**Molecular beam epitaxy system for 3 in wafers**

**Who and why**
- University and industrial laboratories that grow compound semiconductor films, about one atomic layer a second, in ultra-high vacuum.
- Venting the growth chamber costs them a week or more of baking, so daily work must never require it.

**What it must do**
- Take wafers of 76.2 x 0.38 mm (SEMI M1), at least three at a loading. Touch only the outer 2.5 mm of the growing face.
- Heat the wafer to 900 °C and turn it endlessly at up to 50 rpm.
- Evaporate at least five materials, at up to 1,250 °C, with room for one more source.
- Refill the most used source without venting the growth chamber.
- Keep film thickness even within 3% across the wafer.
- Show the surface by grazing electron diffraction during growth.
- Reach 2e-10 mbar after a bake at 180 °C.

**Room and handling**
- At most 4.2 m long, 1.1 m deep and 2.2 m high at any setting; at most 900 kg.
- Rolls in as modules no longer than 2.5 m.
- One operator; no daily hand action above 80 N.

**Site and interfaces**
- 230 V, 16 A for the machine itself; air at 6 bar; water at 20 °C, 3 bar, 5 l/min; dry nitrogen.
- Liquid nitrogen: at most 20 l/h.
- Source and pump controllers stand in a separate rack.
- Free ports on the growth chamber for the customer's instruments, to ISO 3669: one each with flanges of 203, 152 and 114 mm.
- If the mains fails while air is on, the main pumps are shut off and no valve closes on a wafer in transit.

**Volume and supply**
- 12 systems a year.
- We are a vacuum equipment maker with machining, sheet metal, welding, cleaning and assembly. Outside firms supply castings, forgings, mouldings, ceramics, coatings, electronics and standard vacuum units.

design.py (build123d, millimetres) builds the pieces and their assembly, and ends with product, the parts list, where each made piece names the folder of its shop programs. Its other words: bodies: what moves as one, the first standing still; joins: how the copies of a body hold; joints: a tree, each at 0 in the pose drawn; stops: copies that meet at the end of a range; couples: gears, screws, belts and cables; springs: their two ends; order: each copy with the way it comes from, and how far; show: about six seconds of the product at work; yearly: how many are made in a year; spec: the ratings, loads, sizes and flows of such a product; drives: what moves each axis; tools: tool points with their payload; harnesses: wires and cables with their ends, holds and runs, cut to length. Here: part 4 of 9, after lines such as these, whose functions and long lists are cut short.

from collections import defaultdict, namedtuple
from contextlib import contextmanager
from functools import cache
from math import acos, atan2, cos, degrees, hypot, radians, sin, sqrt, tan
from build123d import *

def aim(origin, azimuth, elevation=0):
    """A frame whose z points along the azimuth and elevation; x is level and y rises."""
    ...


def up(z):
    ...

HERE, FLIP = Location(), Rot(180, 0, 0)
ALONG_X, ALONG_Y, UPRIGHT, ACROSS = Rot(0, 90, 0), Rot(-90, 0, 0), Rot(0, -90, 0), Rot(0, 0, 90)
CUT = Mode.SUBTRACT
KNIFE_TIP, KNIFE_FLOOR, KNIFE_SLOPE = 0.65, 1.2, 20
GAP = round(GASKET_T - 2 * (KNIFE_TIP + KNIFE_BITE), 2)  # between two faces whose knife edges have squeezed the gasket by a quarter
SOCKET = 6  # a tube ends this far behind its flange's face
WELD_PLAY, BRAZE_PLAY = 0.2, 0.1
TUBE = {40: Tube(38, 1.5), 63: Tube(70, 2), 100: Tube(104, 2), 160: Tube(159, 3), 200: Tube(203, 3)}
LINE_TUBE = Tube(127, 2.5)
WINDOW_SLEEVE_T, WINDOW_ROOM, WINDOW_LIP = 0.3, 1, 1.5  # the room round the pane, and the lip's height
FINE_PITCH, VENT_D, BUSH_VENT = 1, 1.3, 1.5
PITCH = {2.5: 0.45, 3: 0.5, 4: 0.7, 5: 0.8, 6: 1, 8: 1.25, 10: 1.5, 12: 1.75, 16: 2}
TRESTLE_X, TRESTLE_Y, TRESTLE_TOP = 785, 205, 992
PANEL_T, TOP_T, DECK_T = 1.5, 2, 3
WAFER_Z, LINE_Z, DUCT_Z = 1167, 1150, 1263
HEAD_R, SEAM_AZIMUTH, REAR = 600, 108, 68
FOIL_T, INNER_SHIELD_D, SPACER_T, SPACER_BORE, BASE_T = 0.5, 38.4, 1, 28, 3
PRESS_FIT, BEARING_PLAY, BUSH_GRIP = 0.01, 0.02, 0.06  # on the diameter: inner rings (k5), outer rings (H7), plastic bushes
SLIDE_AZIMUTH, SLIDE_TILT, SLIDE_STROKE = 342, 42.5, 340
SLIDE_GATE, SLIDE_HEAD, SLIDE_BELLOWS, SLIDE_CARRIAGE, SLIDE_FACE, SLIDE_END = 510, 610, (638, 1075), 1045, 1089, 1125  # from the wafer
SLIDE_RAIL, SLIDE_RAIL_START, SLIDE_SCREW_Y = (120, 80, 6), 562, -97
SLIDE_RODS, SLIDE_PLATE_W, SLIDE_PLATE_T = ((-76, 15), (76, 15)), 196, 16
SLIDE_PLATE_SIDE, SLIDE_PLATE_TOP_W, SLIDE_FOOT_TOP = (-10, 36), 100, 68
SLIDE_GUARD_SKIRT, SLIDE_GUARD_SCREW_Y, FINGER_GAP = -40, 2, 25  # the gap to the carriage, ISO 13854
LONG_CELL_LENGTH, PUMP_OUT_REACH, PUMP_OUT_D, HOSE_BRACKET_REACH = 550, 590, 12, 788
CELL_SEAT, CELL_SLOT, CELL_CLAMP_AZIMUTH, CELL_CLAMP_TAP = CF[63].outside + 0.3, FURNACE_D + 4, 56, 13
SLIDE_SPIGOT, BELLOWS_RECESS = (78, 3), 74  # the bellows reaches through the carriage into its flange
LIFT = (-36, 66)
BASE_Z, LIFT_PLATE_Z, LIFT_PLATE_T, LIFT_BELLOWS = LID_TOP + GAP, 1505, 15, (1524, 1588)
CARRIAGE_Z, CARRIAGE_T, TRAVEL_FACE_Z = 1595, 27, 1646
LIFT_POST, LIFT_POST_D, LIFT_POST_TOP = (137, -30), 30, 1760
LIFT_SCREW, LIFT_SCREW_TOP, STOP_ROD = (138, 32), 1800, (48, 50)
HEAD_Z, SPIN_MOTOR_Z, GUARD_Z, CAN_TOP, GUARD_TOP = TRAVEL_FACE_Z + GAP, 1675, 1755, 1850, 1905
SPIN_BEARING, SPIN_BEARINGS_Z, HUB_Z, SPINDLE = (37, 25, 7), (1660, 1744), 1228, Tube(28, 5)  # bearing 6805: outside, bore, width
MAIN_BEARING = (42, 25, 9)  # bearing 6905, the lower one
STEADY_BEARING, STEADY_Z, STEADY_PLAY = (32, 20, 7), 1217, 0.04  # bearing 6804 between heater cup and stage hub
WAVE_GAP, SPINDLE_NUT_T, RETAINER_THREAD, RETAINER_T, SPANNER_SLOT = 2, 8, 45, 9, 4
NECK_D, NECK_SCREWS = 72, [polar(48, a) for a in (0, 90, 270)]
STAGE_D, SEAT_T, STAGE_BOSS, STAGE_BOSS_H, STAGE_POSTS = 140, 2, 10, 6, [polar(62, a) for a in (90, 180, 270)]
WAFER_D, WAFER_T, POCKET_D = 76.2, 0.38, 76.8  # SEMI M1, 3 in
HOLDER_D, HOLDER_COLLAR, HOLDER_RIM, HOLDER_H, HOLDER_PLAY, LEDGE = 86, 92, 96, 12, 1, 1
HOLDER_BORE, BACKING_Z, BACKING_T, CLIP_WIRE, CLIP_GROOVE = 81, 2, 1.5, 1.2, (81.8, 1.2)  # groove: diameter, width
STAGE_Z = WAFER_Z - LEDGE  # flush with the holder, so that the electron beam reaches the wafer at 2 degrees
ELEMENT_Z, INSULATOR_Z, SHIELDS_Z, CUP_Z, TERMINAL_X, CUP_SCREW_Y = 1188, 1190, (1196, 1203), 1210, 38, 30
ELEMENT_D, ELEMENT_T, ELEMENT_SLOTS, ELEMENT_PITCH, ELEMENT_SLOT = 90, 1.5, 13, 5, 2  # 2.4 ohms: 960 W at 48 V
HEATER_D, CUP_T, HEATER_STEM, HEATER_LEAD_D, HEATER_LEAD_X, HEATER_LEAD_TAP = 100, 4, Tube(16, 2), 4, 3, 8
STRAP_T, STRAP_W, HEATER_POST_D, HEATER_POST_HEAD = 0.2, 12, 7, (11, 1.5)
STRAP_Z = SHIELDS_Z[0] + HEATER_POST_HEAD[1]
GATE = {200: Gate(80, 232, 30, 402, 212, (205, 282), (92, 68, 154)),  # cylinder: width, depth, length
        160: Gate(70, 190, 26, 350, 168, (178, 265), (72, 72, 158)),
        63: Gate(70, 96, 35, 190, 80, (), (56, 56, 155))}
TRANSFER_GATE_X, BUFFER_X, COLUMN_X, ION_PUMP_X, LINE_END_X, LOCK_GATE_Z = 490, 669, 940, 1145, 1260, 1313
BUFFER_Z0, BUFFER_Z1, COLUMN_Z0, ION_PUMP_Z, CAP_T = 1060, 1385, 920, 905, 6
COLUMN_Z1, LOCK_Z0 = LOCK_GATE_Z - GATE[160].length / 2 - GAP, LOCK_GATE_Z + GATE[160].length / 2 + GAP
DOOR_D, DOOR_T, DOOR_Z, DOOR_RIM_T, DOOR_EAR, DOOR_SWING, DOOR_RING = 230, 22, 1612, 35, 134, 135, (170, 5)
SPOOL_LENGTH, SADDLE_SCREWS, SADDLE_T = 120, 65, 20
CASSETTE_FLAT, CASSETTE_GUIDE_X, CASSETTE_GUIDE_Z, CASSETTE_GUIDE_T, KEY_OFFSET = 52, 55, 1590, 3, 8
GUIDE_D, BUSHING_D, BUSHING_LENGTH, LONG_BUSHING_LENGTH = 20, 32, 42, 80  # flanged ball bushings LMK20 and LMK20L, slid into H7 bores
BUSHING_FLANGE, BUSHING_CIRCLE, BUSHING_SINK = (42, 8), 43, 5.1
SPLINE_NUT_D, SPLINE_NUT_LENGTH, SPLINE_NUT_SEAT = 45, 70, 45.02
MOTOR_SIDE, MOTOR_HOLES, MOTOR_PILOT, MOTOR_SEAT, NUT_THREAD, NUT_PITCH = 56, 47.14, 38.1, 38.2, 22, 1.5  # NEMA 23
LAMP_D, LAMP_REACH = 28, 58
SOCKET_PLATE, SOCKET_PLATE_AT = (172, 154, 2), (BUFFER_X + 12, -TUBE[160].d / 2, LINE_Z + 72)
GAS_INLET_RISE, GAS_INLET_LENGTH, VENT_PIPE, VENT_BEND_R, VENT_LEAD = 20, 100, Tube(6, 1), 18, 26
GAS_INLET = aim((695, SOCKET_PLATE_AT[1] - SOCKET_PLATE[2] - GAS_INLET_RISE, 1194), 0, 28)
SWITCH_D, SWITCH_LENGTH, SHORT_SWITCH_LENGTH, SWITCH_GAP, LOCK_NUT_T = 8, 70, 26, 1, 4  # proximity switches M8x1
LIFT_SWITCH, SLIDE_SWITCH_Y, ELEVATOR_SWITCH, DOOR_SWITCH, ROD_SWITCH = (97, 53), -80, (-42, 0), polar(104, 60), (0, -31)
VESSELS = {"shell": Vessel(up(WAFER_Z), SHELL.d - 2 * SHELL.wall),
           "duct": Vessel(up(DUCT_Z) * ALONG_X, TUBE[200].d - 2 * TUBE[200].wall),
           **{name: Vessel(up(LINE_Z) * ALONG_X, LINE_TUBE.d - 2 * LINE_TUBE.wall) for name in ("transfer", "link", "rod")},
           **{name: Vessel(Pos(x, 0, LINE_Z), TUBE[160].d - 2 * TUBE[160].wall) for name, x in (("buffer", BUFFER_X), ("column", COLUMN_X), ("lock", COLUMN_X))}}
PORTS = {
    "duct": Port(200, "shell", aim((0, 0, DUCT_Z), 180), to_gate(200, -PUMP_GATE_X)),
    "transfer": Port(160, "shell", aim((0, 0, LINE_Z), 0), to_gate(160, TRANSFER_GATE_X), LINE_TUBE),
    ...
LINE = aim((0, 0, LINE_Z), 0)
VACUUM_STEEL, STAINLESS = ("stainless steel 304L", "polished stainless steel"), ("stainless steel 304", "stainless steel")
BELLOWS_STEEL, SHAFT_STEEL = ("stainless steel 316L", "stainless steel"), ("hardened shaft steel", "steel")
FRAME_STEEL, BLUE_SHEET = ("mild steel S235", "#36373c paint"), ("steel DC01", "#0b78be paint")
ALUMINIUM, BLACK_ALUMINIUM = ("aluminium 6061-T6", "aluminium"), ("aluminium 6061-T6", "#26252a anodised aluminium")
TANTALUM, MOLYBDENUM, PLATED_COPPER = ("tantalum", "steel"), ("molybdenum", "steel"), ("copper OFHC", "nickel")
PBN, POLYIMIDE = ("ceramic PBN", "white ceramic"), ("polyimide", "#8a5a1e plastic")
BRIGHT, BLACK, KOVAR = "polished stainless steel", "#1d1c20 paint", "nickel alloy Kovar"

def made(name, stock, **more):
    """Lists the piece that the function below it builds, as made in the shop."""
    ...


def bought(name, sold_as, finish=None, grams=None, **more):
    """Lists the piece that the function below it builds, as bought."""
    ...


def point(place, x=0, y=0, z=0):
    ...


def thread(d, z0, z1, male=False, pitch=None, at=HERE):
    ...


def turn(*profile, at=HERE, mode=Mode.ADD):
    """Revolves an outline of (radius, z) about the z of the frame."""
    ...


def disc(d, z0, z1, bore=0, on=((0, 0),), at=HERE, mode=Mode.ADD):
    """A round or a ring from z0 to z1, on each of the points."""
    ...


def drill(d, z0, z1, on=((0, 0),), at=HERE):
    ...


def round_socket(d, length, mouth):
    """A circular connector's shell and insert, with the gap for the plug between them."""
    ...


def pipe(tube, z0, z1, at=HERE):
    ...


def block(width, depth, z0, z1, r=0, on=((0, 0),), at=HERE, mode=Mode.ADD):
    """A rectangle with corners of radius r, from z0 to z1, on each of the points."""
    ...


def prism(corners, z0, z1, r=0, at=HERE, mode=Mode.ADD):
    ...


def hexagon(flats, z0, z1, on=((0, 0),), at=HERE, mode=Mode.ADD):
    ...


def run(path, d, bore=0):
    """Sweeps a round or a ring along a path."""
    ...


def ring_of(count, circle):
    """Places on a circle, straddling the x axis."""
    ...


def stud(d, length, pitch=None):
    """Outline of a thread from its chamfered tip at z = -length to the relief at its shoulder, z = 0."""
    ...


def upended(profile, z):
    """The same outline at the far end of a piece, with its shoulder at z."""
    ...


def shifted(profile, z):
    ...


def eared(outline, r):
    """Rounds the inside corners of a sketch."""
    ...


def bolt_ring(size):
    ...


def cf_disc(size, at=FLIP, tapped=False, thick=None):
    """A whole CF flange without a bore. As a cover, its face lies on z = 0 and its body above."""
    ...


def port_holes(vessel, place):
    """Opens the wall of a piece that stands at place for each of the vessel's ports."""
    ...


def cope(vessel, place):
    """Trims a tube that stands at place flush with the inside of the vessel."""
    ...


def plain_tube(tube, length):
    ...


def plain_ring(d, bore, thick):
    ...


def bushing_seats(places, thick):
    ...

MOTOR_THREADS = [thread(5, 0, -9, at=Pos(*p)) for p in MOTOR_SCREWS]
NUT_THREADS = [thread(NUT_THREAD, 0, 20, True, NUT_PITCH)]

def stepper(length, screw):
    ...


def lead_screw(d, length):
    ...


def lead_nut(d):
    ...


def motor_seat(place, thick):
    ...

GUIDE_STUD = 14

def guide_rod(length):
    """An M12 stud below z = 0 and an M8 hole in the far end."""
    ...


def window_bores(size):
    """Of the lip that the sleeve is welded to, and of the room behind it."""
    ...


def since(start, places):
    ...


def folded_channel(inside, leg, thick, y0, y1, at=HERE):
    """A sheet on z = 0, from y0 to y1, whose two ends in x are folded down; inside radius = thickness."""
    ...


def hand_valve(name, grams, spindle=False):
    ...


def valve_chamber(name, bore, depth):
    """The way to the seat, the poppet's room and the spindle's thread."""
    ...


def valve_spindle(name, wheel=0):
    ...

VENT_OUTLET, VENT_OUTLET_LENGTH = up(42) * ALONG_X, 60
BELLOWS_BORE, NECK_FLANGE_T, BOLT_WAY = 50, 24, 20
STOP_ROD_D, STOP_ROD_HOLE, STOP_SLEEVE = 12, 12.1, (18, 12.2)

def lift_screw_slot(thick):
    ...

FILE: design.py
@made("Lift plate", VACUUM_STEEL, threads=[thread(16, 0, LIFT_PLATE_T, at=Pos(*LIFT_POST)), thread(10, 0, LIFT_PLATE_T, at=Pos(*STOP_ROD))])
def make_lift_plate():
    with BuildPart() as part:
        block(222, 126, 0, LIFT_PLATE_T, 10, [(61, 0)])
        drill(NECK_D + WELD_PLAY, 0, LIFT_PLATE_T)
        drill(BOLT_WAY, 0, LIFT_PLATE_T, bolt_ring(160))
        drill(16, 0, LIFT_PLATE_T, [LIFT_POST])
        drill(10, 0, LIFT_PLATE_T, [STOP_ROD])
        drill(SWITCH_D, 0, LIFT_PLATE_T, [LIFT_SWITCH])
        motor_seat(LIFT_SCREW, LIFT_PLATE_T)
        lift_screw_slot(LIFT_PLATE_T)
    return part.part


def welded_bellows(ends, outside=NECK_D, bore=BELLOWS_BORE):
    return plain_ring(outside, bore, ends[1] - ends[0])


@made("Lift bellows", BELLOWS_STEEL)
def make_lift_bellows():
    return welded_bellows(LIFT_BELLOWS)


@made("Bellows flange", VACUUM_STEEL)
def make_bellows_flange():
    length = TRAVEL_FACE_Z - LIFT_BELLOWS[1]
    with BuildPart() as part:
        cf_disc(63, HERE, tapped=True, thick=NECK_FLANGE_T)
        disc(NECK_D, -length, -NECK_FLANGE_T)
        drill(BELLOWS_BORE, -length, 0)
        drill(6, -NECK_FLANGE_T, 19 - NECK_FLANGE_T, NECK_SCREWS)
    return part.part


def neck_fork(d, thick, at=HERE):
    """A seat for a flange's neck, open toward -x, with holes for the screws behind the flange."""
    drill(d + 0.4, 0, thick, at=at)
    block(100, d + 0.4, 0, thick, on=[(-50, 0)], at=at, mode=CUT)
    drill(6.6, 0, thick, NECK_SCREWS, at)


CARRIAGE_PAD, CARRIAGE_ARM_T, FORK_TO_REAR, CLAMP_SCREW_LENGTH, CLAMP_TIP_R, CLAMP_Y = (120, 126), 20, Rot(0, 0, -90), 45, 2.4, 22
NECK_CLAMP = Pos(-sqrt((NECK_D / 2) ** 2 - (CLAMP_Y - CLAMP_TIP_R) ** 2), CLAMP_Y, CARRIAGE_T / 3) * UPRIGHT  # pushes the neck into its seat
SPLINE_NUT_SCREW = Pos(*LIFT_POST, CARRIAGE_ARM_T / 2) * ALONG_X * up(SPLINE_NUT_D / 2)


def carriage_blank():
    boss = 58
    with BuildPart() as part:
        with BuildSketch() as outline:
            RectangleRounded(*CARRIAGE_PAD, 6)
            with Locations((84, 9)):
                RectangleRounded(168, CARRIAGE_PAD[1] - 18, 22)
            with Locations(LIFT_POST):
                Circle(boss / 2 + 2)
            eared(outline, 9)
        extrude(amount=CARRIAGE_ARM_T)
        block(*CARRIAGE_PAD, 0, CARRIAGE_T, 6)
        disc(boss, -10, CARRIAGE_T, on=[LIFT_POST])
        neck_fork(NECK_D, CARRIAGE_T, FORK_TO_REAR)
        drill(SPLINE_NUT_SEAT, -10, CARRIAGE_T, [LIFT_POST])
        drill(5, -1, 10, at=SPLINE_NUT_SCREW)
        drill(NUT_THREAD, 0, CARRIAGE_T, [LIFT_SCREW])
        drill(STOP_ROD_HOLE, 0, CARRIAGE_T, [STOP_ROD])
        drill(6, -1, CLAMP_SCREW_LENGTH, at=NECK_CLAMP)
    return part.part


@made("Lift carriage", ("aluminium 6061-T6", "#a8343c anodised aluminium"), threads=[thread(6, 6, CARRIAGE_PAD[0] / 2 + NECK_CLAMP.position.X, at=NECK_CLAMP)])
def make_lift_carriage():
    with BuildPart() as part:
        add(carriage_blank())
        lift_screw_slot(CARRIAGE_T)
    return part.part


@bought("Clamp screw", "knurled knob screw M6 x 45, head 20", "#27402a plastic", 16, threads=[thread(6, 0, CLAMP_SCREW_LENGTH, True)])
def make_clamp_screw():
    with BuildPart() as part:
        turn((0, 0), (CLAMP_TIP_R, 0), (3, 0.6), *shifted([(3, 0), (7, 0), (7, 6), (10, 6), (10, 18), (8, 20), (0, 20)], CLAMP_SCREW_LENGTH))
        drill(2, 6, 20, ring_of(12, 20.6), up(CLAMP_SCREW_LENGTH))
    return part.part


BALL_SPLINE = "ball spline 30 x 240, stainless, bakeable, with stud M16 and nut 45 x 70, static moment 150 N m"  # vacuum and weight load it with 59 N m


@bought("Spline nut", BALL_SPLINE, "stainless steel", 350)
def make_spline_nut():
    return plain_ring(SPLINE_NUT_D, LIFT_POST_D + 0.04, SPLINE_NUT_LENGTH)


@bought("Lift post", BALL_SPLINE, "steel", 1300, material="stainless steel 440C", threads=[thread(16, 0, -GUIDE_STUD, True)])
def make_lift_post():
    r, length = LIFT_POST_D / 2, LIFT_POST_TOP - LIFT_PLATE_Z - LIFT_PLATE_T
    with BuildPart() as part:
        turn((0, -GUIDE_STUD), *stud(16, GUIDE_STUD), (r, 0), (r, length - 1.5), (r - 1.5, length), (0, length))
        drill(4, 0, length, ring_of(4, LIFT_POST_D + 2))  # the balls' tracks
        hexagon(12, length - 10, length, mode=CUT)
    return part.part


STOP_ROD_TOP = CARRIAGE_Z + CARRIAGE_T + LIFT[1]


@made("Stop rod", STAINLESS, threads=[thread(10, 0, -GUIDE_STUD, True)])
def make_stop_rod():
    length = STOP_ROD_TOP - LIFT_PLATE_Z - LIFT_PLATE_T
    with BuildPart() as part:
        turn((0, -GUIDE_STUD), *stud(10, GUIDE_STUD), (STOP_ROD_D / 2, 0), (STOP_ROD_D / 2, length), (0, length))
        drill(8, length - 18, length)
    return part.part


@made("Stop sleeve", STAINLESS)
def make_stop_sleeve():
    return plain_ring(*STOP_SLEEVE, CARRIAGE_Z + LIFT[0] - LIFT_PLATE_Z - LIFT_PLATE_T)


LIFT_DRIVE = "bakeable stepper motor NEMA 23, polyimide winding and dry bearings, to 230 C, 0.8 N m, 48 V 3 A, with lead screw Tr10x2 and nut"  # stays on in a bake
SLIDE_DRIVE = "stepper motor NEMA 23, 1.6 N m, 48 V 3 A, with lead screw Tr12x2 x 530 and nut"


@bought("Lift motor", LIFT_DRIVE, "aluminium", 480, threads=MOTOR_THREADS)
def make_lift_motor():
    return stepper(44, 10)


@bought("Lift screw", LIFT_DRIVE, "stainless steel", 280)
def make_lift_screw():
    return lead_screw(10, LIFT_SCREW_TOP - LIFT_PLATE_Z)


@bought("Lift nut", LIFT_DRIVE, "bronze", 70, threads=NUT_THREADS)
def make_lift_nut():
    return lead_nut(10)


BEARINGS_TOP, RETAINER_END = SPIN_BEARINGS_Z[1] + SPIN_BEARING[2], SPIN_BEARINGS_Z[0] + 0.5
CAN_D, CAN_BORE = 40, 32


@made("Manipulator head", VACUUM_STEEL, threads=[thread(RETAINER_THREAD, KNIFE_FLOOR, RETAINER_END - HEAD_Z, pitch=FINE_PITCH)])
def make_manipulator_head():
    """The spindle goes in from the flange's side, with its bearings. The lower one is clamped on a shoulder and carries it; the upper one slides."""
    seat, stop, shoulder, top = since(HEAD_Z, (SPIN_MOTOR_Z, RETAINER_END, BEARINGS_TOP + WAVE_GAP, CAN_TOP))
    with BuildPart() as part:
        cf_disc(63)
        turn((0, 17), (32, 17), (32, seat), (25, seat), (25, seat + 14), (CAN_D / 2, seat + 14), (CAN_D / 2, top), (0, top))
        drill(CAN_BORE, 0, top)
        drill(SPIN_BEARING[0] + BEARING_PLAY, 0, shoulder)
        drill(MAIN_BEARING[0] + BEARING_PLAY, 0, SPIN_BEARINGS_Z[0] + MAIN_BEARING[2] - HEAD_Z)
        drill(RETAINER_THREAD, 0, stop)
        drill(RETAINER_THREAD + 0.6, stop - 2 * FINE_PITCH, stop)
    return part.part


@made("Bearing retainer", ("bronze CuAl10", "bronze"), threads=[thread(RETAINER_THREAD, 0, RETAINER_T, True, FINE_PITCH)])
def make_bearing_retainer():  # turned with a pin spanner
    r, bore = RETAINER_THREAD / 2, MAIN_BEARING[0] / 2 - 3
    with BuildPart() as part:
        turn((bore, 0), (r - 0.7, 0), (r, 0.7), (r, RETAINER_T - 0.7), (r - 0.7, RETAINER_T), (bore, RETAINER_T))
        block(RETAINER_THREAD + 2, SPANNER_SLOT, 0, SPANNER_SLOT / 2, mode=CUT)
    return part.part


WAVE_SPRING, WAVES, WAVE_STEPS, WAVE_BITE = (36.6, 32, 0.4), 4, 8, 0.15  # outside, bore and strip


@bought("Wave spring", "wave spring washer 36.6 x 32 x 0.4, four waves, 3 high when free, 50 N at 2", "stainless steel", 1, material="stainless spring steel 301", flexible=True)
def make_wave_spring():  # presses the upper outer ring down, as the spindle's weight does, and so preloads both bearings
    (outside, bore, strip), sections = WAVE_SPRING, []
    for k in range(WAVE_STEPS + 1):
        z = WAVE_GAP / 2 + ((WAVE_GAP - strip) / 2 + WAVE_BITE) * cos(radians(360 * k / WAVE_STEPS))
        with BuildSketch(Plane(Rot(0, 0, 360 * k / WAVE_STEPS / WAVES) * Pos((outside + bore) / 4, 0, z) * ALONG_Y)) as section:
            Rectangle((outside - bore) / 2, strip)
        sections.append(section.sketch)
    with BuildPart() as wave:
        loft(sections, ruled=True)
    with BuildPart() as part:
        with PolarLocations(0, WAVES):
            add(wave.part)
    return part.part


def bearing_ring(size, outer):
    outside, bore, width = size
    middle, ball = (outside + bore) / 2, 0.3 * (outside - bore)
    with BuildPart() as part:
        disc(outside, 0, width, middle + ball / 2) if outer else disc(middle - ball / 2, 0, width, bore)
        with Locations(up(width / 2)):
            Torus(middle / 2, ball / 2 + BEARING_PLAY, mode=CUT) if outer else Torus(middle / 2, ball / 2)
    return part.part


SPIN_BEARING_SOLD = "stainless deep-groove ball bearing 25 x 37 x 7 (S6805), clearance C4, dry-film lubricated, C 3.6 kN"


@bought("Spin bearing outer", SPIN_BEARING_SOLD, "stainless steel", 13, material="stainless steel 440C")
def make_spin_bearing_outer():
    return bearing_ring(SPIN_BEARING, outer=True)


@bought("Spin bearing inner", SPIN_BEARING_SOLD, "stainless steel", 9, material="stainless steel 440C")
def make_spin_bearing_inner():
    return bearing_ring(SPIN_BEARING, outer=False)


MAIN_BEARING_SOLD = "stainless deep-groove ball bearing 25 x 42 x 9 (S6905), clearance C4, dry-film lubricated, C 7 kN"


@bought("Main bearing outer", MAIN_BEARING_SOLD, "stainless steel", 26, material="stainless steel 440C")
def make_main_bearing_outer():
    return bearing_ring(MAIN_BEARING, outer=True)  # run dry


@bought("Main bearing inner", MAIN_BEARING_SOLD, "stainless steel", 16, material="stainless steel 440C")
def make_main_bearing_inner():
    return bearing_ring(MAIN_BEARING, outer=False)


# It centres the heater's stem in the spindle's mouth against the 10 to 20 N of a weld's pull. It lies on the cup, and slides in the hub as the stem grows.
STEADY_BEARING_SOLD = "full-ceramic ball bearing 20 x 32 x 7 (6804), silicon nitride, full complement, dry, to 800 C"


@bought("Steady bearing outer", STEADY_BEARING_SOLD, "dark grey ceramic", 5)
def make_steady_bearing_outer():
    return bearing_ring(STEADY_BEARING, outer=True)


@bought("Steady bearing inner", STEADY_BEARING_SOLD, "dark grey ceramic", 4)
def make_steady_bearing_inner():
    return bearing_ring(STEADY_BEARING, outer=False)


SPINDLE_THREAD, HUB_H, HUB_T = 24, 18, 4
SPINDLE_NUT_Z = BEARINGS_TOP - HUB_Z - 1


@made("Spindle", VACUUM_STEEL, threads=[thread(SPINDLE_THREAD, 0, HUB_H, True, FINE_PITCH), thread(SPINDLE_THREAD, SPINDLE_NUT_Z, SPINDLE_NUT_Z + SPINDLE_NUT_T + 2, True, FINE_PITCH)])
def make_spindle():
    r, bore, seat, shoulder = SPINDLE.d / 2, SPINDLE.d / 2 - SPINDLE.wall, (SPIN_BEARING[1] + PRESS_FIT) / 2, SPIN_BEARINGS_Z[0] - HUB_Z
    with BuildPart() as part:
        turn((bore, 0), *shifted(stud(SPINDLE_THREAD, HUB_H, FINE_PITCH), HUB_H), (r, HUB_H), (r, shoulder), (seat, shoulder), (seat, SPINDLE_NUT_Z),
             *upended(stud(SPINDLE_THREAD, SPINDLE_NUT_T + 2, FINE_PITCH), SPINDLE_NUT_Z), (bore, SPINDLE_NUT_Z + SPINDLE_NUT_T + 2))
    return part.part


@made("Spindle nut", ("bronze CuAl10", "bronze"), threads=[thread(SPINDLE_THREAD, 0, SPINDLE_NUT_T, pitch=FINE_PITCH)])
def make_spindle_nut():  # clamps the inner rings and the magnet on the spindle's shoulder
    bore = SPINDLE_THREAD / 2
    with BuildPart() as part:
        turn((bore, 0), (14, 0), (15.5, 1.5), (15.5, SPINDLE_NUT_T), (bore, SPINDLE_NUT_T))
        block(4, 30, SPINDLE_NUT_T / 2, SPINDLE_NUT_T, on=[(-16, 0), (16, 0)], mode=CUT)
    return part.part


@bought("Spin magnet", "canned SmCo magnet rotor 35 x 25 x 75, twelve poles and an index magnet", "stainless steel", 240)
def make_spin_magnet():
    length, bore = SPIN_BEARINGS_Z[1] - SPIN_BEARINGS_Z[0] - MAIN_BEARING[2], SPIN_BEARING[1] / 2
    with BuildPart() as part:
        turn((bore, 0), (14, 0), (14, 22), (17.5, 22), (17.5, length - 2), (14, length - 2), (14, length), (bore, length))
    return part.part


SPIN_SOCKET, INDEX_SOCKET = aim((0, 0, 58), REAR) * up(56), aim((0, 0, 30), REAR) * up(54)
SPIN_DRIVE = "hollow-shaft stepper motor 92 x 80 with outer coupling magnets and index sensor, 0.8 N m, 48 V 10 W"


@bought("Spin motor", SPIN_DRIVE, BRIGHT, 1500, threads=[thread(5, 25, 46, at=up(7) * ALONG_Y)])
def make_spin_motor():
    top = GUARD_Z - SPIN_MOTOR_Z
    with BuildPart() as part:
        turn((25.03, 0), (46, 0), (46, 13), (45, 13), (45, top - 10), (46, top - 10), (46, top - 3), (43, top), (21, top), (21, top - 8), (30, top - 8), (30, 15), (25.03, 15))
        drill(5, 0, 46, at=up(7) * ALONG_Y)
        round_socket(12, 14, SPIN_SOCKET)
        round_socket(8, 12, INDEX_SOCKET)
    return part.part


@bought("Spin motor rotor", SPIN_DRIVE, "steel", 600)
def make_spin_motor_rotor():
    with BuildPart() as part:
        disc(59.92, 15.05, GUARD_Z - SPIN_MOTOR_Z - 8.05, 40.6)
    return part.part


GUARD_D, GUARD_WINDOW, GUARD_WINDOW_Z, GUARD_AZIMUTH, GUARD_SCREW_Z = 64, (18, 66, 4.5), 56, 55, 91
HEATER_SOCKET, HEATER_PLUG_HOLE = aim((0, 0, 28), GUARD_AZIMUTH) * up(15), 30  # M23, at the rear


@made("Feedthrough guard", ALUMINIUM)
def make_feedthrough_guard():
    cap, top = since(GUARD_Z, (CAN_TOP, GUARD_TOP))
    with BuildPart() as part:
        turn((20.05, 0), (GUARD_D / 2, 0), (GUARD_D / 2, cap), (34, cap), (34, top - 4), (30, top), (14, top), (14, top - 4), (20.05, top - 4))
        for azimuth in (GUARD_AZIMUTH, GUARD_AZIMUTH + 90):
            block(*GUARD_WINDOW[:2], -34, 34, GUARD_WINDOW[2], at=aim((0, 0, GUARD_WINDOW_Z), azimuth), mode=CUT)
        drill(4, 0, 34, at=up(GUARD_SCREW_Z) * ALONG_X)
        drill(HEATER_PLUG_HOLE, -10, 20, at=up(cap) * HEATER_SOCKET)
    return part.part


HEATER_LEADS, HEATER_SENSOR, HEATER_CAP = [(-HEATER_LEAD_X, 0), (HEATER_LEAD_X, 0)], (0, 3.6), 62
LEAD_ENDS = up(STRAP_Z + STRAP_T - CAN_TOP)
CUP_SCREWS, TERMINALS = [(0, -CUP_SCREW_Y), (0, CUP_SCREW_Y)], [(-TERMINAL_X, 0), (TERMINAL_X, 0)]
HEATER_STEM_Z, STEM_BORE, CUP_THREAD = CUP_Z + CUP_T, HEATER_STEM.d - 2 * HEATER_STEM.wall, 10


@bought("Heater feedthrough", "weld-in feedthrough 40, two 25 A molybdenum leads with tapped ends, in alumina, and a type C thermocouple, 670 long", "stainless steel", 450,
        material="stainless steel 304L", threads=[thread(2.5, 0, HEATER_LEAD_TAP, at=LEAD_ENDS * Pos(*p)) for p in HEATER_LEADS])
def make_heater_feedthrough():
    r, spigot = CAN_D / 2, (CAN_BORE - WELD_PLAY) / 2
    with BuildPart() as part:
        turn((0, -3), (spigot, -3), (spigot, 0), (r, 0), (r, 12), (12, 12), (12, HEATER_CAP - 2), (10, HEATER_CAP), (0, HEATER_CAP))
        round_socket(23, 15, HEATER_SOCKET)
        disc(HEATER_LEAD_D, LEAD_ENDS.position.Z, 0, on=HEATER_LEADS)
        drill(2.5, 0, HEATER_LEAD_TAP, HEATER_LEADS, LEAD_ENDS)
        disc(1.6, INSULATOR_Z - CAN_TOP + 0.5, 0, on=[HEATER_SENSOR])
        for z in range(HEATER_STEM_Z + 20 - CAN_TOP, -50, 150):  # alumina beads centre the leads in the stem
            disc(STEM_BORE - 0.4, z, z + 6)
    return part.part


@made("Heater stem", VACUUM_STEEL, threads=[thread(HEATER_STEM.d, 0, CUP_THREAD + 3, True, FINE_PITCH)])
def make_heater_stem():
    return plain_tube(HEATER_STEM, CAN_TOP - 3 - HEATER_STEM_Z)


@made("Heater cup", MOLYBDENUM, threads=[thread(HEATER_STEM.d, CUP_T, CUP_T + CUP_THREAD, pitch=FINE_PITCH)])
def make_heater_cup():
    skirt, inner, top, bore, socket = ELEMENT_Z - 2 - CUP_Z, HEATER_D / 2 + 0.5, CUP_T + CUP_THREAD, STEM_BORE / 2, HEATER_STEM.d / 2
    seat, shoulder = (STEADY_BEARING[1] - STEADY_PLAY) / 2, STEADY_Z - CUP_Z
    with BuildPart() as part:
        turn((bore, 0), (inner, 0), (inner, skirt), (inner + 1.5, skirt), (inner + 1.5, CUP_T), (12, CUP_T), (12, shoulder), (seat, shoulder), (seat, top),
             (socket, top), (socket, CUP_T), (bore, CUP_T))
        drill(HEATER_STEM.d + 0.6, CUP_T, CUP_T + 2 * FINE_PITCH)
        drill(3, 0, CUP_T, CUP_SCREWS)
    return part.part


SHIELD_FEET, SHIELD_FOOT_R, SHIELD_FOOT_W, SHIELD_H = (90, 210, 330), 44, 8, SHIELDS_Z[1] - SHIELDS_Z[0]


@made("Heater shield", TANTALUM)
def make_heater_shield():  # a foil that stands on three folded feet
    with BuildPart() as foot:
        folded_channel(2 * SHIELD_FOOT_R, SHIELD_H, FOIL_T, -SHIELD_FOOT_W / 2, SHIELD_FOOT_W / 2)
        split(bisect_by=Plane.YZ.offset(SHIELD_FOOT_R - 4))
    with BuildPart() as part:
        disc(HEATER_D, 0, FOIL_T, STEM_BORE + 1)
        for azimuth in SHIELD_FEET:
            block(20, SHIELD_FOOT_W + 3, 0, FOIL_T, on=[(SHIELD_FOOT_R + 7, 0)], at=Rot(0, 0, azimuth), mode=CUT)
            add(Rot(0, 0, azimuth) * foot.part)
        drill(INSULATOR_POST + 0.4, 0, FOIL_T, CUP_SCREWS)
    return part.part


SCREW_RECESS, INSULATOR_POST = 3.4, 10


@made("Heater insulator", ("ceramic BN", "white ceramic"))
def make_heater_insulator():
    thick = SHIELDS_Z[0] - INSULATOR_Z
    with BuildPart() as part:
        disc(HEATER_D, 0, thick)
        disc(INSULATOR_POST, 0, CUP_Z - INSULATOR_Z, on=CUP_SCREWS)  # they bear on the cup
        drill(3.4, 0, CUP_Z - INSULATOR_Z, CUP_SCREWS)
        drill(6.5, 0, SCREW_RECESS, CUP_SCREWS)
        drill(HEATER_POST_D + 1, 0, thick, TERMINALS)
        drill(STEM_BORE, 0, thick)  # for the thermocouple, and the screws of the leads
    return part.part


@made("Heater element", ("graphite", "dark grey graphite"))
def make_heater_element():  # a serpentine from terminal to terminal
    with BuildPart() as part:
        with BuildSketch():
            Circle(ELEMENT_D / 2)
            for k in range(ELEMENT_SLOTS):
                x = ELEMENT_PITCH * (k - ELEMENT_SLOTS // 2)
                with Locations((x, (-1) ** k * (sqrt((ELEMENT_D / 2 - 4) ** 2 - x ** 2) - ELEMENT_D / 2))):
                    SlotOverall(ELEMENT_D, ELEMENT_SLOT, rotation=90, mode=CUT)
        extrude(amount=ELEMENT_T)
        drill(3.4, 0, ELEMENT_T, TERMINALS)
    return part.part


@made("Heater post", TANTALUM, threads=[thread(3, ELEMENT_Z + ELEMENT_T - SHIELDS_Z[0], HEATER_POST_HEAD[1])])
def make_heater_post():  # hangs in the insulator and carries the element
    drop, (head, top) = ELEMENT_Z + ELEMENT_T - SHIELDS_Z[0], HEATER_POST_HEAD
    with BuildPart() as part:
        turn((1.5, drop), (HEATER_POST_D / 2, drop), (HEATER_POST_D / 2, 0), (head / 2, 0), (head / 2, top), (1.5, top))
    return part.part


@made("Heater strap", TANTALUM)
def make_heater_strap():
    """A foil from a post to the end of a lead. It gives the 1.4 by which the stem outgrows the leads in a bake.
    With its screw out, heater and cup come off, and the spindle draws down over the stem."""
    side = [(HEATER_LEAD_X - 2.3, 2), (HEATER_LEAD_X + 8, STRAP_W / 2), (TERMINAL_X + 5, STRAP_W / 2)]
    with BuildPart() as part:
        prism([(x, -y) for x, y in side] + side[::-1], 0, STRAP_T, 1)
        drill(2.7, 0, STRAP_T, [HEATER_LEADS[1], TERMINALS[1]])
    return part.part


HUB_SCREW = up(HUB_H / 2 + 1) * ALONG_X


@made("Stage hub", MOLYBDENUM, threads=[thread(SPINDLE_THREAD, 0, HUB_H, pitch=FINE_PITCH)])
def make_stage_hub():
    bore, seat, skirt = SPINDLE_THREAD / 2, (STEADY_BEARING[0] + BEARING_PLAY) / 2, STEADY_Z - HUB_Z
    with BuildPart() as part:
        turn((bore, 0), (seat, 0), (seat, skirt), (20, skirt), (20, 0), (STAGE_D / 2, 0), (STAGE_D / 2, HUB_T), (20, HUB_T), (20, HUB_H), (bore, HUB_H))
        drill(4.2, 0, HUB_T, STAGE_POSTS)
        drill(5, 0, 20, at=HUB_SCREW)
    return part.part


STAGE_POST_LENGTH, STAGE_POST_STUD = HUB_Z - STAGE_Z - STAGE_BOSS_H, 9


@made("Stage post", MOLYBDENUM, threads=[thread(4, 0, -STAGE_BOSS_H, True), thread(4, 2, STAGE_POST_STUD, True, at=up(STAGE_POST_LENGTH))])
def make_stage_post():
    with BuildPart() as part:
        turn((0, -STAGE_BOSS_H), *stud(4, STAGE_BOSS_H), (3, 0), *shifted([(3, 0), (2, 0), (2, STAGE_POST_STUD - 0.5), (1.5, STAGE_POST_STUD), (0, STAGE_POST_STUD)], STAGE_POST_LENGTH))
    return part.part


def holder_seat():
    disc(STAGE_D, 0, SEAT_T, HOLDER_D + HOLDER_PLAY)


@made("Stage ring", MOLYBDENUM, threads=[thread(4, 0, STAGE_BOSS_H, at=Pos(*p)) for p in STAGE_POSTS])
def make_stage_ring():
    with BuildPart() as part:
        holder_seat()
        disc(STAGE_BOSS, 0, STAGE_BOSS_H, on=STAGE_POSTS)
        drill(4, 0, STAGE_BOSS_H, STAGE_POSTS)
    return part.part


@made("Wafer holder", MOLYBDENUM)
def make_wafer_holder():  # rests on its collar, and is carried by its rim
    r, collar = HOLDER_D / 2, HOLDER_COLLAR / 2
    with BuildPart() as part:
        turn((36.5, 0), (r - 2, 0), (r, 1.5), (r, SEAT_T), (collar, SEAT_T), (collar, SEAT_T + 1), (r, SEAT_T + 1),
             (r, HOLDER_H - 2), (HOLDER_RIM / 2, HOLDER_H - 2), (HOLDER_RIM / 2, HOLDER_H),
             (HOLDER_BORE / 2, HOLDER_H), (HOLDER_BORE / 2, BACKING_Z), (POCKET_D / 2, BACKING_Z), (POCKET_D / 2, LEDGE), (36.5, LEDGE))
        drill(CLIP_GROOVE[0], 0, CLIP_GROOVE[1], at=up(BACKING_Z + BACKING_T))
    return part.part


@made("Backing plate", PBN)
def make_backing_plate():
    return plain_ring(HOLDER_BORE - 0.6, 0, BACKING_T)  # spreads the heat over the wafer's back


CLIP_R, CLIP_ARC, CLIP_FREE_ARC, CLIP_EAR = (CLIP_GROOVE[0] - CLIP_WIRE) / 2, 330, 310, (2.5, 4)  # ear: bend radius, length


@made("Holder clip", TANTALUM, flexible=True)
def make_holder_clip():  # springs into the holder's groove, over the backing plate
    with BuildPart() as part:
        with BuildLine() as path:
            hoop = CenterArc((0, 0), CLIP_R, 0, CLIP_ARC)
            for end, way in ((0, -1), (1, 1)):
                bend = JernArc(hoop @ end, way * (hoop % end), CLIP_EAR[0], 90 * way)
                Line(bend @ 1, bend @ 1 - (hoop @ end).normalized() * CLIP_EAR[1])
        run(path.wire(), CLIP_WIRE)
    return part.part


@bought("Wafer", "wafer 76.2 x 0.38", "#55585f plastic", 9, prop=True)
def make_wafer():
    with BuildPart() as part:
        disc(WAFER_D, 0, WAFER_T)
        block(30, 10, 0, WAFER_T, on=[(0, -5 - sqrt((WAFER_D / 2) ** 2 - 11.1 ** 2))], mode=CUT)
    return part.part


# ---------------------------------------------------------------- source slide: z runs away from the wafer, y up
RAIL_FLOOR, RAIL_SCREW_X, RAIL_TAP, SLIDE_CARRIAGE_T = -126, 40, 16, SLIDE_FACE - NECK_FLANGE_T - SLIDE_CARRIAGE
RAIL_UNDER = RAIL_FLOOR - SLIDE_RAIL[2]
FORK_UP, CARRIAGE_TONGUE = Rot(0, 0, -90), 60
SLIDE_SWITCHES = [Pos(CARRIAGE_TONGUE / 2 + SWITCH_GAP, SLIDE_SWITCH_Y, SLIDE_CARRIAGE + SLIDE_CARRIAGE_T / 2 - travel) * Rot(0, -90, 0) for travel in (0, SLIDE_STROKE)]
ADAPTOR_FACE = SLIDE_GATE + GATE[63].length / 2 + GAP
HOSE_BRACKET = Pos(-SLIDE_RAIL[0] / 2, SLIDE_SCREW_Y - 8, HOSE_BRACKET_REACH) * Rot(0, -90, 0)


@made("Adaptor tube", VACUUM_STEEL)
def make_adaptor_tube():
    with BuildPart() as part:
        pipe(TUBE[63], 0, SLIDE_HEAD + SLIDE_PLATE_T - ADAPTOR_FACE)
        drill(PUMP_OUT_D + WELD_PLAY, 0, 40, at=up(PUMP_OUT_REACH - ADAPTOR_FACE - SOCKET) * ALONG_Y)
    return part.part


@made("Adaptor ring", VACUUM_STEEL)
def make_adaptor_ring():
    socket, top = (TUBE[63].d + WELD_PLAY) / 2, SLIDE_BELLOWS[0] - SLIDE_HEAD - SLIDE_PLATE_T
    with BuildPart() as part:
        turn((socket, 0), (57, 0), (57, 10), (NECK_D / 2, 10), (NECK_D / 2, top), (BELLOWS_BORE / 2, top), (BELLOWS_BORE / 2, SOCKET), (socket, SOCKET))
        drill(6, 0, 10, NECK_SCREWS)
    return part.part


HOSE_TAIL = Pos(-40, 0, 64) * UPRIGHT


@hand_valve("Pump-out valve", 250)
def make_pump_out_valve():
    with BuildPart() as part:
        turn((0, 0), (PUMP_OUT_D / 2, 0), (PUMP_OUT_D / 2, 46), (15, 46), (15, 84), (8, 84), (8, 91), (0, 91))
        disc(PUMP_OUT_D, -40, 0, at=HOSE_TAIL)
        valve_chamber("Pump-out valve", 8, 59)
        drill(8, -40, 0, at=HOSE_TAIL)
    return part.part


@hand_valve("Pump-out valve", 130, spindle=True)
def make_pump_out_valve_spindle():
    return valve_spindle("Pump-out valve", 48)


@made("Slide bellows", ("stainless steel 316L", "#4a3f3c steel"))
def make_slide_bellows():
    return welded_bellows(SLIDE_BELLOWS)  # 437 open and 97 closed: 162 folds, 2.7 to 0.6 each


@made("Slide flange", VACUUM_STEEL)
def make_slide_flange():
    back = -NECK_FLANGE_T - SLIDE_SPIGOT[1]
    with BuildPart() as part:
        cf_disc(63, HERE, tapped=True, thick=NECK_FLANGE_T)
        disc(SLIDE_SPIGOT[0], back, -NECK_FLANGE_T)
        drill(BELLOWS_BORE, back, 0)
        drill(BELLOWS_RECESS, back, SLIDE_BELLOWS[1] - SLIDE_FACE)
        drill(6, -NECK_FLANGE_T, 19 - NECK_FLANGE_T, NECK_SCREWS)
    return part.part


def slide_plate(tongue, foot, top, thick):
    half = SLIDE_PLATE_W / 2
    shoulder = RAIL_UNDER + SLIDE_RAIL[1] + 8
    side = [(tongue / 2, foot), (tongue / 2, shoulder), (72, shoulder), *[(half, y) for y in SLIDE_PLATE_SIDE], (SLIDE_PLATE_TOP_W / 2, top)]
    prism(side + [(-x, y) for x, y in side[::-1]], 0, thick, 7)


def slide_end_plate(top):
    slide_plate(SLIDE_RAIL[0] - 2 * SLIDE_RAIL[2] - 0.4, RAIL_FLOOR, top, SLIDE_PLATE_T)
    drill(6, RAIL_FLOOR, RAIL_FLOOR + RAIL_TAP, [(side * RAIL_SCREW_X, -SLIDE_PLATE_T / 2) for side in (-1, 1)], ALONG_Y)


@made("Slide head plate", BLACK_ALUMINIUM, threads=[thread(12, 0, SLIDE_PLATE_T, at=Pos(*p)) for p in SLIDE_RODS])
def make_slide_head_plate():
    with BuildPart() as part:
        slide_end_plate(44)
        neck_fork(TUBE[63].d, SLIDE_PLATE_T, FORK_UP)
        drill(12, 0, SLIDE_PLATE_T, SLIDE_RODS)
        drill(12.1, 0, SLIDE_PLATE_T, [(0, SLIDE_SCREW_Y)])
    return part.part


@made("Slide carriage", (FRAME_STEEL[0], "#26252a paint"))
def make_slide_carriage():
    with BuildPart() as part:
        slide_plate(CARRIAGE_TONGUE, SLIDE_SCREW_Y - 22, 84, SLIDE_CARRIAGE_T)
        neck_fork(SLIDE_SPIGOT[0], SLIDE_CARRIAGE_T, FORK_UP)
        bushing_seats(SLIDE_RODS, SLIDE_CARRIAGE_T)
        drill(NUT_THREAD, 0, SLIDE_CARRIAGE_T, [(0, SLIDE_SCREW_Y)])
    return part.part


COVER_SCREWS = [(-72, -16), (72, -16)]
SLIDE_GUARD_TAP, CELL_CLAMP = 13, aim((0, 0, SLIDE_PLATE_T / 2), CELL_CLAMP_AZIMUTH) * up(CELL_SEAT / 2)
SLIDE_GUARD_SCREWS = [Pos(side * SLIDE_PLATE_W / 2, SLIDE_GUARD_SCREW_Y, SLIDE_PLATE_T / 2) * Rot(0, 90 * side, 0) for side in (-1, 1)]


@made("Slide foot plate", BLACK_ALUMINIUM)
def make_slide_foot_plate():
    with BuildPart() as part:
        slide_end_plate(SLIDE_FOOT_TOP)
        drill(CELL_SEAT, 0, SLIDE_PLATE_T)
        block(CELL_SLOT, SLIDE_FOOT_TOP, 0, SLIDE_PLATE_T, on=[(0, SLIDE_FOOT_TOP)], mode=CUT)
        drill(5, -1, CELL_CLAMP_TAP, at=CELL_CLAMP)
        drill(6, CELL_CLAMP_TAP, 40, at=CELL_CLAMP)
        drill(8.5, 0, SLIDE_PLATE_T, SLIDE_RODS)
        drill(6, 0, SLIDE_PLATE_T, COVER_SCREWS)
        motor_seat((0, SLIDE_SCREW_Y), SLIDE_PLATE_T)
        for screw in SLIDE_GUARD_SCREWS:
            drill(5, -SLIDE_GUARD_TAP, 0, at=screw)
    return part.part


SLIDE_GUARD_START = SLIDE_CARRIAGE + SLIDE_CARRIAGE_T + FINGER_GAP - SLIDE_END
SLIDE_GUARD_SIDE = [(SLIDE_PLATE_TOP_W / 2, SLIDE_FOOT_TOP), (SLIDE_PLATE_W / 2, SLIDE_PLATE_SIDE[1]), (SLIDE_PLATE_W / 2, SLIDE_GUARD_SKIRT)]


@made("Slide guard", ("aluminium 5052-H32", BLACK_ALUMINIUM[1]))
def make_slide_guard():  # keeps hands off the hot flange of the cell that is drawn back
    side = [*SLIDE_GUARD_SIDE[:-1], (SLIDE_PLATE_W / 2, 2 * SLIDE_GUARD_SKIRT)]
    with BuildPart() as part:
        with BuildSketch(Plane.XY.offset(SLIDE_GUARD_START)) as section:
            Polygon(*side[::-1], *[(-x, y) for x, y in side], align=None)
            inside = fillet(section.vertices(), PANEL_T)
            offset(amount=PANEL_T)
            add(inside, mode=CUT)
            with Locations((0, SLIDE_GUARD_SKIRT)):
                Rectangle(2 * SLIDE_PLATE_W, SLIDE_PLATE_W, align=(Align.CENTER, Align.MAX), mode=CUT)
        extrude(amount=SLIDE_PLATE_T - SLIDE_GUARD_START)
        for screw in SLIDE_GUARD_SCREWS:
            drill(5.5, 0, PANEL_T, at=screw)
    return part.part


COVER_H, COVER_HOLE = 32, 40


@made("Terminal cover", BLACK_ALUMINIUM)
def make_terminal_cover():
    with BuildPart() as part:
        with BuildSketch() as outline:
            RectangleRounded(124, 124, 26)
            with Locations((0, COVER_SCREWS[0][1])):
                RectangleRounded(160, 20, 6)
            eared(outline, 7)
        extrude(amount=6)
        block(124, 124, 0, COVER_H, 26)
        block(118, 118, 0, COVER_H - 3, 23, mode=CUT)
        drill(6.6, 0, 6, COVER_SCREWS)
        drill(COVER_HOLE, 0, COVER_H)
    return part.part

@made("Slide rail", ("aluminium 6063-T6", "#47464b anodised aluminium"))
def make_slide_rail():
    width, height, wall = SLIDE_RAIL
    length, home = SLIDE_END + SLIDE_PLATE_T - SLIDE_RAIL_START, Pos(0, -RAIL_UNDER, -SLIDE_RAIL_START)
    with BuildPart() as part:
        block(width, height, 0, length, on=[(0, height / 2)])
        block(width - 2 * wall, height, 0, length, on=[(0, height / 2 + wall)], mode=CUT)
        drill(6.6, 0, wall, [(side * RAIL_SCREW_X, SLIDE_RAIL_START - z - SLIDE_PLATE_T / 2) for side in (-1, 1) for z in (SLIDE_HEAD, SLIDE_END)], ALONG_Y)
        drill(6, -wall, 0, at=home * HOSE_BRACKET)
        for face in SLIDE_SWITCHES:
            drill(SWITCH_D, -width / 2, 0, at=home * face)
    return part.part


@made("Hose bracket", BLACK_ALUMINIUM)
def make_hose_bracket():
    with BuildPart() as part:
        prism([(-50, -17), (50, -17), (20, 18), (-36, 18)], 0, 8)
        block(100, 6, 0, 40, on=[(0, -20)])
        drill(6.6, 0, 8)
        drill(12, -24, -16, [(34, -24)], ALONG_Y)
    return part.part


@bought("Hose coupling", "bulkhead vacuum coupling M12 with hose tail", BRIGHT, 60, threads=[thread(12, 0, -8, True)])
def make_hose_coupling():
    with BuildPart() as part:
        turn((0, -8), (6, -8), (6, 0), (11, 0), (11, 22), (6, 28), (6, 36), (0, 36))
        hexagon(22, 0, 9)
        drill(7, -8, 36)
    return part.part


@made("Slide rod", SHAFT_STEEL, threads=[thread(12, 0, -GUIDE_STUD, True)])
def make_slide_rod():
    return guide_rod(SLIDE_END - SLIDE_HEAD - SLIDE_PLATE_T)


STOP_RING_T = SLIDE_END - SLIDE_CARRIAGE + BUSHING_FLANGE[1] - LONG_BUSHING_LENGTH


@made("Stop ring", STAINLESS)
def make_stop_ring():
    return plain_ring(BUSHING_D - 2, GUIDE_D + 0.2, STOP_RING_T)


@bought("Slide motor", SLIDE_DRIVE, BLACK, 700, threads=MOTOR_THREADS)
def make_slide_motor():
    return stepper(56, 12)


@bought("Slide screw", SLIDE_DRIVE, "steel", 560)
def make_slide_screw():
    return lead_screw(12, 530)


@bought("Slide nut", SLIDE_DRIVE, "bronze", 65, threads=NUT_THREADS)
def make_slide_nut():
    return lead_nut(12)


# ---------------------------------------------------------------- buffer, cassette column and load lock
BUFFER_PLACE, COLUMN_PLACE, LOCK_PLACE = Pos(BUFFER_X, 0, BUFFER_Z0 + CAP_T), Pos(COLUMN_X, 0, COLUMN_Z0 + SOCKET), Pos(COLUMN_X, 0, LOCK_Z0 + SOCKET)
DOOR_SOCKET, EAR_W, EAR_T, EAR_ROOT, LUG_T, LUG_BORE = 15, 26, 20, 7, 12, 7.97
HINGE_INSERT, HINGE_SHAFT, HINGE_GRIP = (13, 20), (8, 12), 0.06  # diameter and length; both are knurled so much over their holes
DOOR_GROOVE, KNUCKLE_X, KNUCKLE_ROOM, KNUCKLE_W, KNOB_HOLE = (6.8, 3.8), DOOR_EAR - 12, 1, EAR_W - 0.4, 9  # groove: width, depth
DOOR_DISH = 210, 112, 12  # a recess in its top that saves 2.3 kg: outside, inside, depth
KNOB_TURNS, KNOB_CLIP, KNOB_CLIP_Z, KNOB_ROOM = 9 * 360, (12, 7.6, 0.8), 1, 16  # a clip keeps the knob in the door: outside, groove, thickness
KNOB_LIFT = KNOB_TURNS / 360 * PITCH[8]
DOOR_SIGHT, DOOR_PANE, DOOR_PANE_Z = *window_bores(100), WINDOW_LIP


def upright_vessel(name, place, top, link=None):
    with BuildPart() as part:
        pipe(TUBE[160], 0, top - place.position.Z, Rot(0, 0, 62))
        port_holes(name, place)
        if link is not None:
            drill(LINE_TUBE.d + WELD_PLAY, 0, TUBE[160].d, at=aim((0, 0, LINE_Z - place.position.Z), link))
    return part.part


@made("Buffer tube", VACUUM_STEEL)
def make_buffer_tube():
    return upright_vessel("buffer", BUFFER_PLACE, BUFFER_Z1 - SOCKET, link=0)


@made("Column tube", VACUUM_STEEL)
def make_column_tube():
    return upright_vessel("column", COLUMN_PLACE, COLUMN_Z1 - SOCKET, link=180)


@made("Lock tube", VACUUM_STEEL)
def make_lock_tube():
    return upright_vessel("lock", LOCK_PLACE, DOOR_Z - DOOR_SOCKET)


@made("Cassette guide", VACUUM_STEEL)
def make_cassette_guide():
    with BuildPart() as part:
        disc(VESSELS["lock"].bore - WELD_PLAY, 0, CASSETTE_GUIDE_T)
        block(40, 90, 0, CASSETTE_GUIDE_T, on=[(CASSETTE_GUIDE_X + 20, 0)], mode=Mode.INTERSECT)
    return part.part


LAMP_SOCKET = up(36)


@bought("Degas lamp", "halogen heating lamp on a CF40 flange, 24 V 250 W, with reflector and a type C thermocouple", BRIGHT, 420, material=VACUUM_STEEL[0])
def make_degas_lamp():  # drives the water off the wafers in the lock, and comes out for a new bulb
    r = LAMP_D / 2
    with BuildPart() as part:
        cf_disc(40)
        turn((r, 20), (0, 20), *shifted([(0, 0), (4, 2), (6.5, 7), (6.5, 28), (4, 32), (4, 40), (r - 1.5, 32), (r - 1.5, 0), (r, 0)], -LAMP_REACH))
        round_socket(22, 16, LAMP_SOCKET)
    return part.part


@made("Buffer cap", VACUUM_STEEL)
def make_buffer_cap():
    with BuildPart() as part:
        disc(TUBE[160].d, 0, CAP_T)
        port_holes("cap", Pos(BUFFER_X, 0, BUFFER_Z0))
    return part.part


@made("Link tube", VACUUM_STEEL)
def make_link_tube():
    with BuildPart() as part:
        pipe(LINE_TUBE, 0, COLUMN_X - BUFFER_X)
        for vessel in ("buffer", "column"):
            cope(vessel, LINE * up(BUFFER_X))
    return part.part


@made("Spool tube", VACUUM_STEEL)
def make_spool_tube():
    return plain_tube(TUBE[63], SPOOL_LENGTH - 2 * SOCKET)


@made("Saddle", VACUUM_STEEL)
def make_saddle():
    """Lies flat; y is up in the machine."""
    height = LINE_Z - TRESTLE_TOP
    with BuildPart() as part:
        with BuildSketch() as outline:
            Rectangle(2 * SADDLE_SCREWS + 24, 10, align=(Align.CENTER, Align.MIN))
            Rectangle(90, height - 52, align=(Align.CENTER, Align.MIN))
            eared(outline, 8)
        extrude(amount=SADDLE_T)
        drill(LINE_TUBE.d + WELD_PLAY, 0, SADDLE_T, [(0, height)])
        drill(5.5, 0, 10, [(side * SADDLE_SCREWS, -SADDLE_T / 2) for side in (-1, 1)], ALONG_Y)
    return part.part


@made("Socket plate", STAINLESS)
def make_socket_plate():
    with BuildPart() as part:
        block(*SOCKET_PLATE[:2], 0, SOCKET_PLATE[2], 4)
    return part.part


@bought("Gas inlet", "weld-on inlet for dry nitrogen, 1/4 face seal, with sintered filter and relief valve 0.1 bar, weld end 6", BRIGHT, 420, material=VACUUM_STEEL[0])
def make_gas_inlet():
    relief, stub = up(44) * ALONG_Y, VENT_PIPE.d / 2
    with BuildPart() as part:
        turn((0, 0), (7, 0), (7, 20), (15, 20), (18, 24), (18, 78), (15, 82), (stub, 82), (stub, GAS_INLET_LENGTH), (0, GAS_INLET_LENGTH))
        for z in (12, 82):
            hexagon(19, z, z + 8)
        block(GAS_INLET_RISE, 16, 30, 70, on=[(GAS_INLET_RISE / 2, 0)])
        turn((0, 0), (7, 0), (7, 26), (11, 26), (11, 48), (8, 52), (0, 52), at=relief)
        hexagon(24, 26, 36, at=relief)
        drill(VENT_PIPE.d - 2 * VENT_PIPE.wall, 0, GAS_INLET_LENGTH)
        drill(30, 26, 76)
        drill(8, 0, 30, at=relief)
    return part.part


LOCK_VENT_ROLL = Rot(0, 0, 180)
VENT_ENDS = GAS_INLET * up(GAS_INLET_LENGTH), PORTS["lock vent"].face * up(GAP) * LOCK_VENT_ROLL * VENT_OUTLET * up(VENT_OUTLET_LENGTH)
VENT_KNEES = [point(end, z=VENT_LEAD) for end in VENT_ENDS]
VENT_PATH = [Vector(*p) for p in (point(VENT_ENDS[0]), VENT_KNEES[0], (*VENT_KNEES[0][:2], VENT_KNEES[1][2]), VENT_KNEES[1], point(VENT_ENDS[1]))]


@made("Vent pipe", VACUUM_STEEL)
def make_vent_pipe():
    with BuildPart() as part:
        with BuildLine() as path:
            FilletPolyline(*VENT_PATH, radius=VENT_BEND_R)
        run(path.wire(), VENT_PIPE.d, VENT_PIPE.d - 2 * VENT_PIPE.wall)
    return part.part


@made("Door rim", VACUUM_STEEL)
def make_door_rim():
    with BuildPart() as part:
        with BuildSketch(Plane.XY.offset(-EAR_T)) as outline:
            Circle(DOOR_D / 2)
            RectangleRounded(2 * DOOR_EAR + 22, EAR_W, 6)
            eared(outline, EAR_ROOT)
        extrude(amount=EAR_T)
        disc(DOOR_D, -DOOR_RIM_T, -EAR_T)
        block(2 * EAR_W, 2 * EAR_W, -KNUCKLE_ROOM, 0, on=[(KNUCKLE_X + EAR_W, 0)], mode=CUT)  # room for the door's knuckle
        drill(VESSELS["lock"].bore, -DOOR_SOCKET, 0)
        drill(TUBE[160].d + WELD_PLAY, -DOOR_RIM_T, -DOOR_SOCKET)
        disc(DOOR_RING[0] + 2 * DOOR_GROOVE[0], -DOOR_GROOVE[1], 0, DOOR_RING[0], mode=CUT)
        drill(8, -EAR_T, 0, [(-DOOR_EAR, 0)])
        drill(SWITCH_D, -EAR_T, 0, [DOOR_SWITCH])
        drill(SWITCH_D + 1, -DOOR_RIM_T, -EAR_T, [DOOR_SWITCH])
    return part.part


@bought("Door ring", "ORING 170x5", material="rubber FKM")
def make_door_ring():
    with BuildPart() as part:
        Torus(sum(DOOR_RING) / 2, DOOR_RING[1] / 2)
    return part.part
